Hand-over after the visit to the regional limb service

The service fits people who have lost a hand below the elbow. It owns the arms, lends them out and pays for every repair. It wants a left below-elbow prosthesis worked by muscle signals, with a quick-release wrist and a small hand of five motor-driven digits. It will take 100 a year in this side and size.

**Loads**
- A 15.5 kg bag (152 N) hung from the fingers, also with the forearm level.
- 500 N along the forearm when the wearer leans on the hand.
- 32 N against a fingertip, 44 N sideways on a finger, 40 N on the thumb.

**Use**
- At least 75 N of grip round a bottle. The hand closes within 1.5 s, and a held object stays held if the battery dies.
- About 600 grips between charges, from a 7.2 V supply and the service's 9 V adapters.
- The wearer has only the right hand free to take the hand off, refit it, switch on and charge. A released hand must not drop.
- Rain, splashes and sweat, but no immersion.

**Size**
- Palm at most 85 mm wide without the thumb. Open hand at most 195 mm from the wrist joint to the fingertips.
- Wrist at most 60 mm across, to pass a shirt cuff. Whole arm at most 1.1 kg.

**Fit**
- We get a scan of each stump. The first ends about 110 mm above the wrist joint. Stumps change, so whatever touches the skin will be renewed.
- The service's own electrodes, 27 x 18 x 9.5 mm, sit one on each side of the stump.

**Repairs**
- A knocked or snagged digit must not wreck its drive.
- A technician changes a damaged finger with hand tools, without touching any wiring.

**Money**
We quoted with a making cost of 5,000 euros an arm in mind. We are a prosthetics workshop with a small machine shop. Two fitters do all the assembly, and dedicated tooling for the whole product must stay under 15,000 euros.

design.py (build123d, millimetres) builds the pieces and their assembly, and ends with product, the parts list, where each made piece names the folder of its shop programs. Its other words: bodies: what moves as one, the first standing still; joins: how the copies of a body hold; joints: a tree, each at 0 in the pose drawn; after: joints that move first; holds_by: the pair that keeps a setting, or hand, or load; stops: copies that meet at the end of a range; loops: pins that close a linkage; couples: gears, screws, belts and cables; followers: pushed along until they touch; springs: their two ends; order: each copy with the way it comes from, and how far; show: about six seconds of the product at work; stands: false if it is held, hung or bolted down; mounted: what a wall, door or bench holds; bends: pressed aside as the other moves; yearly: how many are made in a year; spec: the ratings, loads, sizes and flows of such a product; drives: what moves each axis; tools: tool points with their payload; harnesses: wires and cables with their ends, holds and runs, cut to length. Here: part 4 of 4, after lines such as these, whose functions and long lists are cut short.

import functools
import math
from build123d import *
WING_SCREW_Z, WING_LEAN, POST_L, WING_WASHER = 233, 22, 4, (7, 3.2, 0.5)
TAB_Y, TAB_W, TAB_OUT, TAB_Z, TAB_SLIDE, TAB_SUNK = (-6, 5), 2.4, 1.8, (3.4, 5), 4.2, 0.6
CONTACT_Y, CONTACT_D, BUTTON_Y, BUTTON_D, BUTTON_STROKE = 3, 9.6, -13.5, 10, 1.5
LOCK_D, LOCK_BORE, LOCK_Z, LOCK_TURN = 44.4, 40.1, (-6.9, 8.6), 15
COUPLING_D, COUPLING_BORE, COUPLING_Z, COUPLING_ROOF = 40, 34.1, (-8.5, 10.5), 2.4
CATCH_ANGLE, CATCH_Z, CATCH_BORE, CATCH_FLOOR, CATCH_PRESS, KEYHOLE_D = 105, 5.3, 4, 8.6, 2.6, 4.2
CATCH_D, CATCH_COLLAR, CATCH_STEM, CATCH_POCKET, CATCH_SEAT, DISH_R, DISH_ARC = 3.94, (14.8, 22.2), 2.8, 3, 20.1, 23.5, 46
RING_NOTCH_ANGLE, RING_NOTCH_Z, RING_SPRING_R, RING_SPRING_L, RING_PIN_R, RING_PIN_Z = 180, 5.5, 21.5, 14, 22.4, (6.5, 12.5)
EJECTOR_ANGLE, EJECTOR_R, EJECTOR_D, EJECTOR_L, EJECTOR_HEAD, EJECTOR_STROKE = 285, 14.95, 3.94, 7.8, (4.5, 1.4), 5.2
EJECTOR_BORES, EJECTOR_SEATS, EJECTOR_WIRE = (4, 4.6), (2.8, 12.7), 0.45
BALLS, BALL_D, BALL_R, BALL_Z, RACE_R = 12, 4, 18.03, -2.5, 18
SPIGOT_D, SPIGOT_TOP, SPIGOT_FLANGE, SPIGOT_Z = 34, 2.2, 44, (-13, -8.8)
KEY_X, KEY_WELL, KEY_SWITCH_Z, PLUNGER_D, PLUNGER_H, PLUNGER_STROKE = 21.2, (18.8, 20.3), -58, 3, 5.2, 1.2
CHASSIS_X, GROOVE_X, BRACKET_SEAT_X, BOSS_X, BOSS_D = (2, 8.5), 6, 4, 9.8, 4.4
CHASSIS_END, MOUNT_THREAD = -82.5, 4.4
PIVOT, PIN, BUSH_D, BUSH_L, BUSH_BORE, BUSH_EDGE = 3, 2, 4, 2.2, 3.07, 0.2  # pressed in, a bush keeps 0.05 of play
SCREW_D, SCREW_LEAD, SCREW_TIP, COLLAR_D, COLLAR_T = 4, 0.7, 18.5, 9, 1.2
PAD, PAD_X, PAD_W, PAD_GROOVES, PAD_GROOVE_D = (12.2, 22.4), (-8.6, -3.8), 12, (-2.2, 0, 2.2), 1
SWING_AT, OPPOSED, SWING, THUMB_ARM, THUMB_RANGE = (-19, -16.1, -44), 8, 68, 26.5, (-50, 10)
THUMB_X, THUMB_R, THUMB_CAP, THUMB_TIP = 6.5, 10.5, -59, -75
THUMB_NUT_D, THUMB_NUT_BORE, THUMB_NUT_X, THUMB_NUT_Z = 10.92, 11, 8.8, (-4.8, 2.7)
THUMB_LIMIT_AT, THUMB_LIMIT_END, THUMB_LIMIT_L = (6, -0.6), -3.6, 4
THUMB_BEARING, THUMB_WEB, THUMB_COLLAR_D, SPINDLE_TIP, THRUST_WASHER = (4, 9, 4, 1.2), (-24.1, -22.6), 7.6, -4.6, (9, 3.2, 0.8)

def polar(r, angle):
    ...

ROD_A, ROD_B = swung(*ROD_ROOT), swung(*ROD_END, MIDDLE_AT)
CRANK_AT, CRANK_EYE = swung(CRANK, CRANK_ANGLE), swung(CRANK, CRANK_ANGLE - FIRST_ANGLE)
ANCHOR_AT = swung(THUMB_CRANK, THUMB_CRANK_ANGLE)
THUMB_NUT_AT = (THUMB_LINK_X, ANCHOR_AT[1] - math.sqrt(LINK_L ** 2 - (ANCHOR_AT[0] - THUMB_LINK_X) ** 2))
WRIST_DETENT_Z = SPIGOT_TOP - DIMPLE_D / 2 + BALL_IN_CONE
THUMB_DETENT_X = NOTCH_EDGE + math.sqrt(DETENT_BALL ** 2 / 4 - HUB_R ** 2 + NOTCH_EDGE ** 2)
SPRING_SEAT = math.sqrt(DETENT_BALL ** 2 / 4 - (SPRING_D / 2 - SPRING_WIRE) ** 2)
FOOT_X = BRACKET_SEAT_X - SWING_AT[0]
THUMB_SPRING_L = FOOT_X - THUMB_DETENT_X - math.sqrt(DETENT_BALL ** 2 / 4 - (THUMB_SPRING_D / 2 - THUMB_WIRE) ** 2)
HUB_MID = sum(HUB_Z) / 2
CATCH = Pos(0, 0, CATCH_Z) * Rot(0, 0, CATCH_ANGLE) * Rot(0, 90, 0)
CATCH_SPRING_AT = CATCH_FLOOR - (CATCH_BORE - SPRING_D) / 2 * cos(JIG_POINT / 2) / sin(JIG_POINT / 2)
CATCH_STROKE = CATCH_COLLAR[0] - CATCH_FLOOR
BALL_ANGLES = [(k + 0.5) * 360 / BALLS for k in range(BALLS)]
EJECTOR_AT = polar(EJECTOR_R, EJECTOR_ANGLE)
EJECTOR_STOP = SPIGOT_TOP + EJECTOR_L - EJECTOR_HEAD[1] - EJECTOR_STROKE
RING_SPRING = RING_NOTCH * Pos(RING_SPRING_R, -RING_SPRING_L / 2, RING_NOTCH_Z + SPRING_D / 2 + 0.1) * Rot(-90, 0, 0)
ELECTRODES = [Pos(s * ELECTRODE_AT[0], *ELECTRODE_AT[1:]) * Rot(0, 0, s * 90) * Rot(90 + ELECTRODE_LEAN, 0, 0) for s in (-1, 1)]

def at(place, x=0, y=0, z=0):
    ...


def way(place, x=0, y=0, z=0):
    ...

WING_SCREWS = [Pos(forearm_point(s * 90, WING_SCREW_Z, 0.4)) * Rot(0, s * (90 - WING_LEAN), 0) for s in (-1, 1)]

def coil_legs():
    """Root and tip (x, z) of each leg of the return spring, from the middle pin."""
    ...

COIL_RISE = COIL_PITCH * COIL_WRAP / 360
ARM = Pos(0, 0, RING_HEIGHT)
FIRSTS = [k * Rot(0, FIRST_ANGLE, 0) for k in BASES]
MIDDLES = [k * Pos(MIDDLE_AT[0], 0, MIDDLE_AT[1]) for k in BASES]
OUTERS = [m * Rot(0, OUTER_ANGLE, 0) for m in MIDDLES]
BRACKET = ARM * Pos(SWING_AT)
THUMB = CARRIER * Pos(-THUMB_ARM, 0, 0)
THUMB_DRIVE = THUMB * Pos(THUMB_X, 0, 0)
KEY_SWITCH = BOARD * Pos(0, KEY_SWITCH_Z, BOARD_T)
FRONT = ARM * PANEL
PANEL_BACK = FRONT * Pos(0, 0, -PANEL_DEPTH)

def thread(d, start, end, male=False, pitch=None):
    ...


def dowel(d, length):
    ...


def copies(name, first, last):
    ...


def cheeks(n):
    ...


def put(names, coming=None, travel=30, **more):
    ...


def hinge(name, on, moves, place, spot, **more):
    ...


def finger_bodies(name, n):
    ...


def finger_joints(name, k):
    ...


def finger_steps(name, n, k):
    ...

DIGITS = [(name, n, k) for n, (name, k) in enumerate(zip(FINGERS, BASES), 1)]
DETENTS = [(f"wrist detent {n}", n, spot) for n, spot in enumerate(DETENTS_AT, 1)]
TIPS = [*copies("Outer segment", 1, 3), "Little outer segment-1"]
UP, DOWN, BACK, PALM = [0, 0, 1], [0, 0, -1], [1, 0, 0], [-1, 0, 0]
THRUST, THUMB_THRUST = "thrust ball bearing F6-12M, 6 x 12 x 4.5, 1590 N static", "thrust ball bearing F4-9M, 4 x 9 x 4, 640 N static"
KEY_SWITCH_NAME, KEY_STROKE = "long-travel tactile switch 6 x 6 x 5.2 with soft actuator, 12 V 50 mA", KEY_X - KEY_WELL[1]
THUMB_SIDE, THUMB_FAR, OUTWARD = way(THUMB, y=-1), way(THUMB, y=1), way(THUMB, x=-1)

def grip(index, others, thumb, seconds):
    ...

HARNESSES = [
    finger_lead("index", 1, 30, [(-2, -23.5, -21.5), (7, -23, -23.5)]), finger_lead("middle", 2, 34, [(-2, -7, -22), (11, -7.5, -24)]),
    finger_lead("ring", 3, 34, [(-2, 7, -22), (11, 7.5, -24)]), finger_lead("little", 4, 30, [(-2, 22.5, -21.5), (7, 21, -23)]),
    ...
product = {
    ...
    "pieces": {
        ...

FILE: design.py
        "Thumb bearing shaft washer": {"bought": THUMB_THRUST, "finish": "steel", "material": "steel", "grams": 0.5},
        "Thumb bearing housing washer": {"bought": THUMB_THRUST, "finish": "steel", "material": "steel", "grams": 0.7},
        "Thrust washer": {"bought": "large brass washer DIN 9021, 3.2 x 9 x 0.8", "finish": "brass", "material": "brass", "grams": 0.4},
        "Hatch magnet": {"bought": "MAGNET 5x2"}, "Thumb magnet": {"bought": "MAGNET 3x2"},
        "Knuckle pin": dowel(3, 16), "Middle pin": dowel(3, 14), "Thumb pin": dowel(3, 12), "Rod pin": dowel(2, 10),
        "Link pin": dowel(2, 6), "Drive pin": dowel(2, 6), "Ring pin": dowel(2, 6), "Swing shaft": dowel(4, 16),
        # Screws in metal go in with medium threadlocker, the stop screw has a nylon patch
        "Lock screw": {"bought": "ISO4026 M3x8"}, "Stop screw": {"bought": "ISO4026 M3x12"},
        "Clamp screw": {"bought": "ISO4762 M2x8"}, "Cover screw": {"bought": "ISO4762 M2.5x30"},
        "Cradle screw": {"bought": "ISO4762 M2.5x6"}, "Chassis screw": {"bought": "ISO10642 M2.5x6"},
        "Wrist screw": {"bought": "ISO10642 M3x10"}, "Board screw": {"bought": "ISO7045 M2x5"}, "Shell screw": {"bought": "ISO7045 M2x5"},
        "Panel screw": {"bought": "TAPPING 2.2x6.5"}, "Socket screw": {"bought": "ISO7380 M3x4", "finish": "blackened steel"},
        "Limit screw": {"bought": "ISO4762 M2x4"}, "Thumb limit pin": dowel(PIN, THUMB_LIMIT_L),
        "Bracket screw": {"bought": "ISO10642 M2.5x8"}, "Hatch screw": {"bought": "ISO4762 M2.5x30"},
        "Cover nut": {"bought": "ISO4032 M2.5"}, "Hatch nut": {"bought": "ISO4032 M2.5"},
        "Socket washer": {"bought": "ISO7089 M3", "finish": "blackened steel"},
        "Cover spacer": {"bought": "round spacer 2.7 x 4 x 15", "finish": "aluminium", "material": "aluminium", "grams": 0.3},
        "Binding post": {"bought": "flat-head sleeve nut M3 x 4", "finish": "stainless steel", "material": "stainless steel",
                         "grams": 0.7, "threads": [thread(3, (0, 0, POST_L), (0, 0, -0.4))]},
    },
    "bodies": {
        "forearm": ["Forearm shell-1"],
        "lock ring": ["Lock ring-1", "Ribbed ring-1"], "release button": ["Release button-1"], "power button": ["Power button-1"],
        **{name: [f"Detent ball-{n}"] for name, n, _ in DETENTS}, "thumb detent": ["Detent ball-7"], "ejector": ["Ejector-1"],
        "palm": ["Spigot-1", "Coaxial receptacle-1", "Wrist plate-1", "Chassis-1", "Controller board-1", "Program switch-1",
                 "Back cover-1", "Palm cover-1", "Thumb bracket-1", "Thumb spring-1", "Thumb sensor-1", "Thumb boot-1",
                 *copies("Wrist screw", 1, 7), *copies("Chassis screw", 1, 8), *copies("Bracket screw", 1, 2), *copies("Board screw", 1, 4),
                 *copies("Cover nut", 1, 2), *copies("Cover spacer", 1, 2), *copies("Cover screw", 1, 2), *copies("Swing bush", 1, 2),
                 *(f"{piece}-{n}" for _, n, _ in DIGITS for piece in (
                     "Drive housing", "Finger motor", "Clamp screw", "Bearing housing washer", "Bearing retainer", "Knuckle base",
                     "Lock ball", "Lock screw", "Limit screw")),
                 *(f"Rod pin-{2 * n - 1}" for _, n, _ in DIGITS), *copies("Hinge bush", 1, 8)],
        "key": ["Oval key-1"], "key plunger": ["Program plunger-1"],
        **{body: parts for name, n, _ in DIGITS for body, parts in finger_bodies(name, n).items()},
        "thumb carrier": ["Thumb carrier-1", "Swing shaft-1", "Stop screw-1", "Thumb magnet-1", "Drive pin-5",
                          *copies("Hinge bush", 9, 10)],
        "thumb": ["Thumb frame-1", "Thumb pin-1", "Thumb drive-1", "Thrust washer-1", "Thumb bearing housing washer-1",
                  "Thumb limit pin-1", "Thumb shell-1", "Shell screw-1", "Thumb tip-1"],
        "thumb nut": ["Thumb nut-1", "Link pin-5"], "thumb link": ["Thumb link-1"],
        "thumb screw": ["Thumb spindle-1", "Thumb shaft-1", "Thumb bearing shaft washer-1"],
    },
    "joins": [
        ["Forearm shell-1", "Lamination ring-1", "glue"], ["Cuff-1", "Forearm shell-1", "glue"], ["Panel-1", "Hatch-1", "glue"],
        ["Light guide-1", "Panel-1", "glue"], ["Battery-1", "Battery cradle-1", "snap"], ["Ribbed ring-1", "Lock ring-1", "glue"],
        *[[c, "Inner socket-1", "press"] for c in copies("Electrode", 1, 2)],
        ["Hatch gasket-1", "Cuff-1", "glue"], *[[c, "Forearm shell-1", "press"] for c in copies("Key hole plug", 1, 2)],
        ["Inner socket-1", "Cuff-1", "snap"], ["Oval key-1", "Back cover-1", "snap"],
        *[join for n in (1, 2) for join in ([f"Hatch magnet-{n}", "Cuff-1", "glue"], [f"Hatch magnet-{n + 2}", "Hatch-1", "glue"],
                                            [f"Hatch magnet-{n + 2}", f"Hatch magnet-{n}", "magnet"],
                                            [f"Hatch nut-{n}", "Hatch-1", "glue"], [f"Electrode cushion-{n}", "Cuff-1", "glue"])],
        ["Charging contact-1", "Panel board-1", "solder"], ["Power switch-1", "Panel board-1", "solder"],
        ["Program switch-1", "Controller board-1", "solder"],
        ["Coaxial receptacle-1", "Spigot-1", "glue"], ["Ring pin-1", "Lamination ring-1", "press"],
        *[[c, "Palm cover-1", "glue"] for c in copies("Cover nut", 1, 2) + copies("Cover spacer", 1, 2)],
        *[[f"{a}-{n}", f"{b}-{n}", how] for _, n, _ in DIGITS for a, b, how in (
            ("Finger motor", "Drive housing", "clamp"), ("Link pin", "Drive nut", "press"),
            ("Drive pin", "First segment", "press"), ("Knuckle pin", "First segment", "press"),
            ("Middle pin", "First segment", "press"), ("Finger pad", "First segment", "glue"))],
        *[[c, tip, "glue"] for n, tip in enumerate(TIPS, 1) for c in (f"Tip pad-{n}", *cheeks(n))],
        *[[c, cheek, "press"] for _, n, _ in DIGITS for cheek in cheeks(n) for c in (f"Middle sleeve-{n}", f"Rod pin-{2 * n}")],
        *[[c, f"Knuckle base-{n}", "press"] for _, n, _ in DIGITS
          for c in (f"Rod pin-{2 * n - 1}", *copies("Hinge bush", 2 * n - 1, 2 * n))],
        *[[c, "Thumb bracket-1", "press"] for c in copies("Swing bush", 1, 2)],
        *[[c, "Thumb carrier-1", "press"] for c in ("Swing shaft-1", "Drive pin-5", *copies("Hinge bush", 9, 10))],
        *[[c, "Thumb frame-1", "press"] for c in ("Thumb pin-1", "Thumb limit pin-1")], ["Link pin-5", "Thumb nut-1", "press"],
        ["Thumb magnet-1", "Thumb carrier-1", "glue"], ["Thumb sensor-1", "Thumb bracket-1", "glue"],
        ["Thumb tip-1", "Thumb shell-1", "glue"],
        ["Thumb boot-1", "Palm cover-1", "glue"],  # at its root; the cuff is pushed back to reach the stop screw and the pins
    ],
    "joints": [
        {"name": "wrist", "type": "hinge", "on": "forearm", "moves": "palm", "at": at(ARM, z=BALL_Z), "axis": UP,
         "holds_by": ["Detent ball-1", "Spigot-1"]},
        {"name": "wrist release", "type": "hinge", "on": "forearm", "moves": "lock ring", "at": at(ARM), "axis": UP,
         "range": [0, LOCK_TURN], "after": {"release button": CATCH_PRESS}, "holds_by": ["Release button-1", "Lock ring-1"]},
        # Pushed right in with a pin, the button lets the ring slide off the unscrewed coupling
        {"name": "release button", "type": "slide", "on": "forearm", "moves": "release button", "at": at(ARM * CATCH, z=BALL_R),
         "axis": way(CATCH, z=-1), "range": [0, CATCH_STROKE]},
        *[{"name": name, "type": "slide", "on": "forearm", "moves": name, "at": at(ARM, *spot, WRIST_DETENT_Z), "axis": UP,
           "range": [0, 1]} for name, _, spot in DETENTS],
        {"name": "ejector", "type": "slide", "on": "forearm", "moves": "ejector", "at": at(ARM, *EJECTOR_AT, EJECTOR_STOP), "axis": UP,
         "range": [-EJECTOR_STROKE, COUPLING_Z[1] - SPIGOT_TOP - EJECTOR_L]},
        {"name": "power button", "type": "slide", "on": "forearm", "moves": "power button", "at": at(PANEL_BACK, 0, BUTTON_Y, 4),
         "axis": way(FRONT, z=-1), "range": [0, BUTTON_STROKE]},
        {"name": "key", "type": "slide", "on": "palm", "moves": "key", "at": at(ARM, KEY_WELL[0], 0, KEY_SWITCH_Z), "axis": PALM,
         "range": [0, KEY_STROKE]},
        {"name": "key plunger", "type": "slide", "on": "palm", "moves": "key plunger", "at": at(KEY_SWITCH, z=3), "axis": PALM,
         "range": [0, PLUNGER_STROKE]},
        *[joint for name, _, k in DIGITS for joint in finger_joints(name, k)],
        {"name": "thumb swing", "type": "hinge", "on": "palm", "moves": "thumb carrier", "at": at(BRACKET, z=HUB_MID), "axis": UP,
         "range": [0, SWING], "after": {"thumb": -20}, "holds_by": ["Detent ball-7", "Thumb carrier-1"]},
        {"name": "thumb detent", "type": "slide", "on": "palm", "moves": "thumb detent",
         "at": at(BRACKET, THUMB_DETENT_X, 0, HUB_MID), "axis": BACK, "range": [0, 1]},
        hinge("thumb", "thumb carrier", "thumb", THUMB, (0, 0), axis=THUMB_SIDE, range=list(THUMB_RANGE)),
        {"name": "thumb nut", "type": "slide", "on": "thumb", "moves": "thumb nut", "at": at(THUMB, THUMB_NUT_X, 0, THUMB_NUT_AT[1]),
         "axis": UP},
        hinge("thumb link", "thumb nut", "thumb link", THUMB, THUMB_NUT_AT),
        {"name": "thumb screw", "type": "hinge", "on": "thumb", "moves": "thumb screw",
         "at": at(THUMB_DRIVE, z=THUMB_WEB[0] - THUMB_BEARING[2] / 2), "axis": UP},
    ],
    "loops": [*[{"between": [f"{name} {a}", f"{name} {b}".strip()], "at": at(k, spot[0], 0, spot[1]), "axis": way(k, y=1)}
                for name, _, k in DIGITS for a, b, spot in (("rod", "tip", ROD_B), ("link", "", CRANK_AT))],
              {"between": ["thumb link", "thumb carrier"], "at": at(THUMB, ANCHOR_AT[0], 0, ANCHOR_AT[1]), "axis": THUMB_SIDE}],
    "couples": [{"follows": f"{name} screw", "drive": f"{name} nut", "ratio": -360 / SCREW_LEAD, "between": pair}
                for name, *pair in [*((name, f"Lead screw-{n}", f"Drive nut-{n}") for name, n, _ in DIGITS),
                                    ("thumb", "Thumb spindle-1", "Thumb nut-1")]],
    "followers": [*[{"joint": name, "between": [f"Detent ball-{n}", "Spigot-1"], "toward": -1} for name, n, _ in DETENTS],
                  {"joint": "thumb detent", "between": ["Detent ball-7", "Thumb carrier-1"], "toward": -1},
                  {"joint": "ejector", "between": ["Ejector-1", "Spigot-1"], "toward": -1},
                  {"joint": "key plunger", "between": ["Program plunger-1", "Oval key-1"], "toward": -1}],
    "stops": [{"joint": "wrist release", "at": 0, "between": ["Ribbed ring-1", "Release button-1"]},
              {"joint": "wrist release", "at": LOCK_TURN, "between": ["Lock ring-1", "Release button-1"]},
              {"joint": "release button", "at": 0, "between": ["Release button-1", "Ribbed ring-1"]},
              {"joint": "release button", "at": CATCH_STROKE, "between": ["Release button-1", "Coupling-1"]},
              {"joint": "thumb swing", "at": 0, "between": ["Stop screw-1", "Thumb bracket-1"]},
              {"joint": "thumb swing", "at": SWING, "between": ["Thumb carrier-1", "Thumb bracket-1"]},
              *[{"joint": "power button", "at": end, "between": ["Power button-1", "Power switch-1"]} for end in (0, BUTTON_STROKE)],
              *[{"joint": "key", "at": end, "between": ["Oval key-1", "Back cover-1"]} for end in (0, KEY_STROKE)]],
    "springs": [*[{"copy": f"Wrist spring-{n}", "from": [name, at(ARM, *spot, WRIST_DETENT_Z + SPRING_SEAT)],
                   "to": ["forearm", at(ARM, *spot, COUPLING_Z[1])]} for name, n, spot in DETENTS],
                {"copy": "Release spring-1", "from": ["forearm", at(ARM * CATCH, z=CATCH_SPRING_AT)],
                 "to": ["release button", at(ARM * CATCH, z=CATCH_SEAT)]},
                {"copy": "Ring spring-1", "from": ["lock ring", at(ARM * RING_SPRING)],
                 "to": ["forearm", at(ARM * RING_SPRING, z=RING_SPRING_L)]},
                {"copy": "Ejector spring-1", "from": ["ejector", at(ARM, *EJECTOR_AT, EJECTOR_SEATS[0])],
                 "to": ["forearm", at(ARM, *EJECTOR_AT, EJECTOR_SEATS[1])]},
                {"copy": "Thumb spring-1", "from": ["palm", at(BRACKET, FOOT_X, 0, HUB_MID)],
                 "to": ["thumb detent", at(BRACKET, FOOT_X - THUMB_SPRING_L, 0, HUB_MID)]},
                *[{"copy": f"Return spring-{n}", **{end: [body, at(m, tip[0], side * COIL_RISE / 2, tip[1])] for end, body, (_, tip), side
                                                    in zip(("from", "to"), (name, f"{name} tip"), coil_legs(), (-1, 1))}}
                  for (name, n, _), m in zip(DIGITS, MIDDLES)]],
    "bends": [["Thumb boot-1", c] for c in ("Thumb shell-1", "Thumb frame-1", "Thumb carrier-1", "Thumb pin-1", "Thumb link-1",
                                            "Thumb spindle-1", "Thumb nut-1", "Thumb limit pin-1", "Drive pin-5", "Link pin-5",
                                            *copies("Hinge bush", 9, 10))],
    # 4.5 mNm at 1 A, x 16 x 0.8, on a lead of 0.7 mm at 35% pull the nut with 180 N: 1.2 N m on the 7 mm crank, and 1.7 on the
    # thumb's, whose nut loses 15% in its guide. A third of that is borne without end. On 7.2 V the motor runs free at 14500 rpm:
    # a finger closes in 0.94 s, the thumb in 1.2 s.
    # Lead screws, spindle, nuts and thrust bearings are fitted with PTFE grease, as are the wrist's balls and all detents
    # The brakes are the self-locking screws, which hold the payload with the motors off
    "drives": [*[{"joint": name, "by": [f"Finger motor-{n}", f"Motor shaft-{n}"], "rated": 0.4, "peak": 1.2, "speed": 96, "brake": True}
                 for name, n, _ in DIGITS],
               {"joint": "thumb", "by": ["Thumb drive-1", "Thumb shaft-1"], "rated": 0.55, "peak": 1.6, "speed": 49, "brake": True}],
    "harnesses": HARNESSES,
    "tools": [{"on": f"Finger pad-{n}", "at": at(first, PAD_X[0], 0, -sum(PAD) / 2), "payload_kg": 15.5 / len(FIRSTS)}
              for n, first in enumerate(FIRSTS, 1)],  # a bag of 152 N in the four hooked fingers
    "order": [
        *[step for digit in DIGITS for step in finger_steps(*digit)],
        {"group": "carrier", "steps": [
            put("Thumb carrier-1"), put("Hinge bush-9", THUMB_SIDE), put("Hinge bush-10", THUMB_FAR), put("Thumb magnet-1", UP)]},
        {"group": "thumb base", "steps": [
            put("Thumb bracket-1"), put("Swing bush-1", DOWN), put("Swing bush-2", UP), put("@carrier", PALM), put("Swing shaft-1", UP),
            put("Stop screw-1", OUTWARD, 40), put("Detent ball-7", BACK), put("Thumb spring-1", BACK), put("Thumb sensor-1", UP)]},
        {"group": "thumb nut", "steps": [put("Thumb nut-1"), put("Thumb link-1", UP), put("Link pin-5", THUMB_FAR)]},
        {"group": "thumb", "steps": [
            put("Thumb frame-1"), put(["Thumb bearing shaft washer-1", "Thumb bearing housing washer-1"], DOWN),
            put("Thumb spindle-1", DOWN, 40), put("Thrust washer-1", DOWN), put(["Thumb drive-1", "Thumb shaft-1"], DOWN),
            put("@thumb nut", UP, 40), put("Thumb limit pin-1", THUMB_SIDE),
            put("Thumb shell-1", DOWN, 70), put("Shell screw-1", OUTWARD), put("Thumb tip-1", DOWN)]},
        {"group": "controller", "steps": [put("Controller board-1"), put(["Program switch-1", "Program plunger-1"], BACK)]},
        {"group": "palm cover", "steps": [
            put("Palm cover-1"), put(copies("Cover nut", 1, 2), path=[[0, 0, 8], [30, 0, 0]]), put(copies("Cover spacer", 1, 2), BACK)]},
        {"group": "panel board", "steps": [
            put("Panel board-1"), put("Charging contact-1", way(FRONT, z=1)), put(["Power switch-1", "Power button-1"], way(FRONT, z=1)),
            put(copies("Panel seal", 1, 2), way(FRONT, z=1))]},
        {"group": "hatch", "steps": [
            put("Hatch-1"), put(copies("Hatch magnet", 3, 4), [0, 1, 0]), put(copies("Hatch nut", 1, 2), path=[[0, 0, 8], [0, 30, 0]]),
            put("Panel-1", way(FRONT, z=1)), put("Light guide-1", way(FRONT, z=1)), put("@panel board", way(FRONT, z=-1), 40),
            put(copies("Panel screw", 1, 2), way(FRONT, z=-1))]},
        {"group": "coupling", "steps": [put("Coupling-1"), put("Keeper ring-1", in_place="opened")]},
        {"group": "lamination ring", "steps": [put("Lamination ring-1"), put("Ring pin-1", DOWN)]},
        {"group": "lock ring", "steps": [put("Lock ring-1"), put("Ribbed ring-1", UP)]},
        put("Chassis-1"), put("Wrist plate-1", UP), put(copies("Wrist screw", 1, 4), UP), put("Spigot-1", UP),
        put(copies("Wrist screw", 5, 7), DOWN, 12), put("Coaxial receptacle-1", UP),
        put("@thumb base", PALM), put(copies("Bracket screw", 1, 2), BACK),
        *[step for name, n, k in DIGITS
          for step in (put(f"@{name}", way(k, z=-1), 70), put(copies("Chassis screw", 2 * n - 1, 2 * n), BACK))],
        put("@controller", BACK), put(copies("Board screw", 1, 4), BACK),
        put("@palm cover", PALM, 60),
        put("@thumb", path=[[0, 0, -8], way(THUMB, x=-50)]), put("Thumb pin-1", THUMB_SIDE), put("Drive pin-5", THUMB_SIDE),
        put("Back cover-1", BACK, 40), put(copies("Cover screw", 1, 2), BACK, 45),
        put("Oval key-1", BACK),
        put("Thumb boot-1", in_place="opened"),
        put("@coupling", UP), put("Release spring-1", way(CATCH, z=1)), put("Release button-1", way(CATCH, z=1)),
        *[put(f"Wrist ball-{n}", [*polar(1, a), 0], 10) for n, a in enumerate(BALL_ANGLES, 1)],
        put("@lock ring", UP, aside={"Release button-1": way(CATCH, z=-CATCH_STROKE)}),
        put(copies("Detent ball", 1, len(DETENTS)), UP), put(copies("Wrist spring", 1, len(DETENTS)), UP),
        put("Ejector-1", UP), put("Ejector spring-1", UP), put("Ring spring-1", UP),
        put("@lamination ring", UP), put(copies("Wrist screw", 8, 11), UP), put("Coaxial plug-1", UP, 40),
        put("Battery cradle-1", UP), put(copies("Cradle screw", 1, 2), UP, 60), put("Battery-1", UP, 45),
        put("Forearm shell-1", UP, 80), put("Cuff-1", UP, 100), put(copies("Hatch magnet", 1, 2), [0, -1, 0]),
        *[put(f"Electrode cushion-{n}", path=[way(p, z=-25), [0, 0, 130]]) for n, p in enumerate(ELECTRODES, 1)],
        *[put(f"Electrode-{n}", path=[way(p, z=TAB_SUNK + 0.1), way(p, y=TAB_SLIDE), way(p, z=-20), [0, 0, 130]])
          for n, p in enumerate(ELECTRODES, 1)],
        put("Socket floor-1", UP, 150), put("Inner socket-1", UP, 140),
        *[step for n, p in enumerate(WING_SCREWS, 1)
          for step in (put(f"Binding post-{n}", way(p, z=-1), 12), put(f"Socket washer-{n}", way(p, z=1)),
                       put(f"Socket screw-{n}", way(p, z=1)))],
        put("Hatch gasket-1", [0, -1, 0], 45), put("@hatch", [0, -1, 0], 45), put(copies("Hatch screw", 1, 2), [0, 1, 0], 60),
        put(copies("Key hole plug", 1, 2), [0, 1, 0]),
    ],
    "show": [grip(-30, (-30, -30), -50, 0.8), grip(48, (52, 56), -50, 0.9), grip(-30, (-30, -30), -50, 0.8),
             grip(-30, (-30, -30), 0, 0.6), grip(10, (10, 56), 0, 0.8), grip(-30, (-30, 56), -50, 0.7),
             {"move": {"thumb swing": SWING, "wrist": -60}, "seconds": 0.9}, grip(35, (45, 55), -15, 0.8), grip(0, (0, 0), -30, 0.6),
             {"move": {"thumb swing": 0, "wrist": 0}, "seconds": 0.8}, grip(0, (0, 0), 0, 0.4)],
    "stands": False,
    "mounted": ["Cuff-1"],  # the wearer's stump holds it through the inner socket
    "spec": {"grams": 1000,
             "volts": 7.2,
             "loads": [{"on": "Chassis-1", "newtons": 500, "way": UP}, {"on": "Chassis-1", "newtons": 152, "way": DOWN},
                       {"on": "Chassis-1", "newtons": 152, "way": BACK, "at": at(ARM, CHASSIS_X[0], 0, CHASSIS_END)},
                       {"on": "Outer segment-2", "newtons": 32, "way": way(OUTERS[1], x=1), "at": at(OUTERS[1], 1, 0, -30)},
                       {"on": "Outer segment-1", "newtons": 44, "way": way(OUTERS[0], y=1), "at": at(OUTERS[0], 4, -6, -15)},
                       {"on": "Thumb shell-1", "newtons": 40, "way": OUTWARD, "at": at(THUMB, THUMB_X + 9, 0, THUMB_CAP - 5)}]},
}
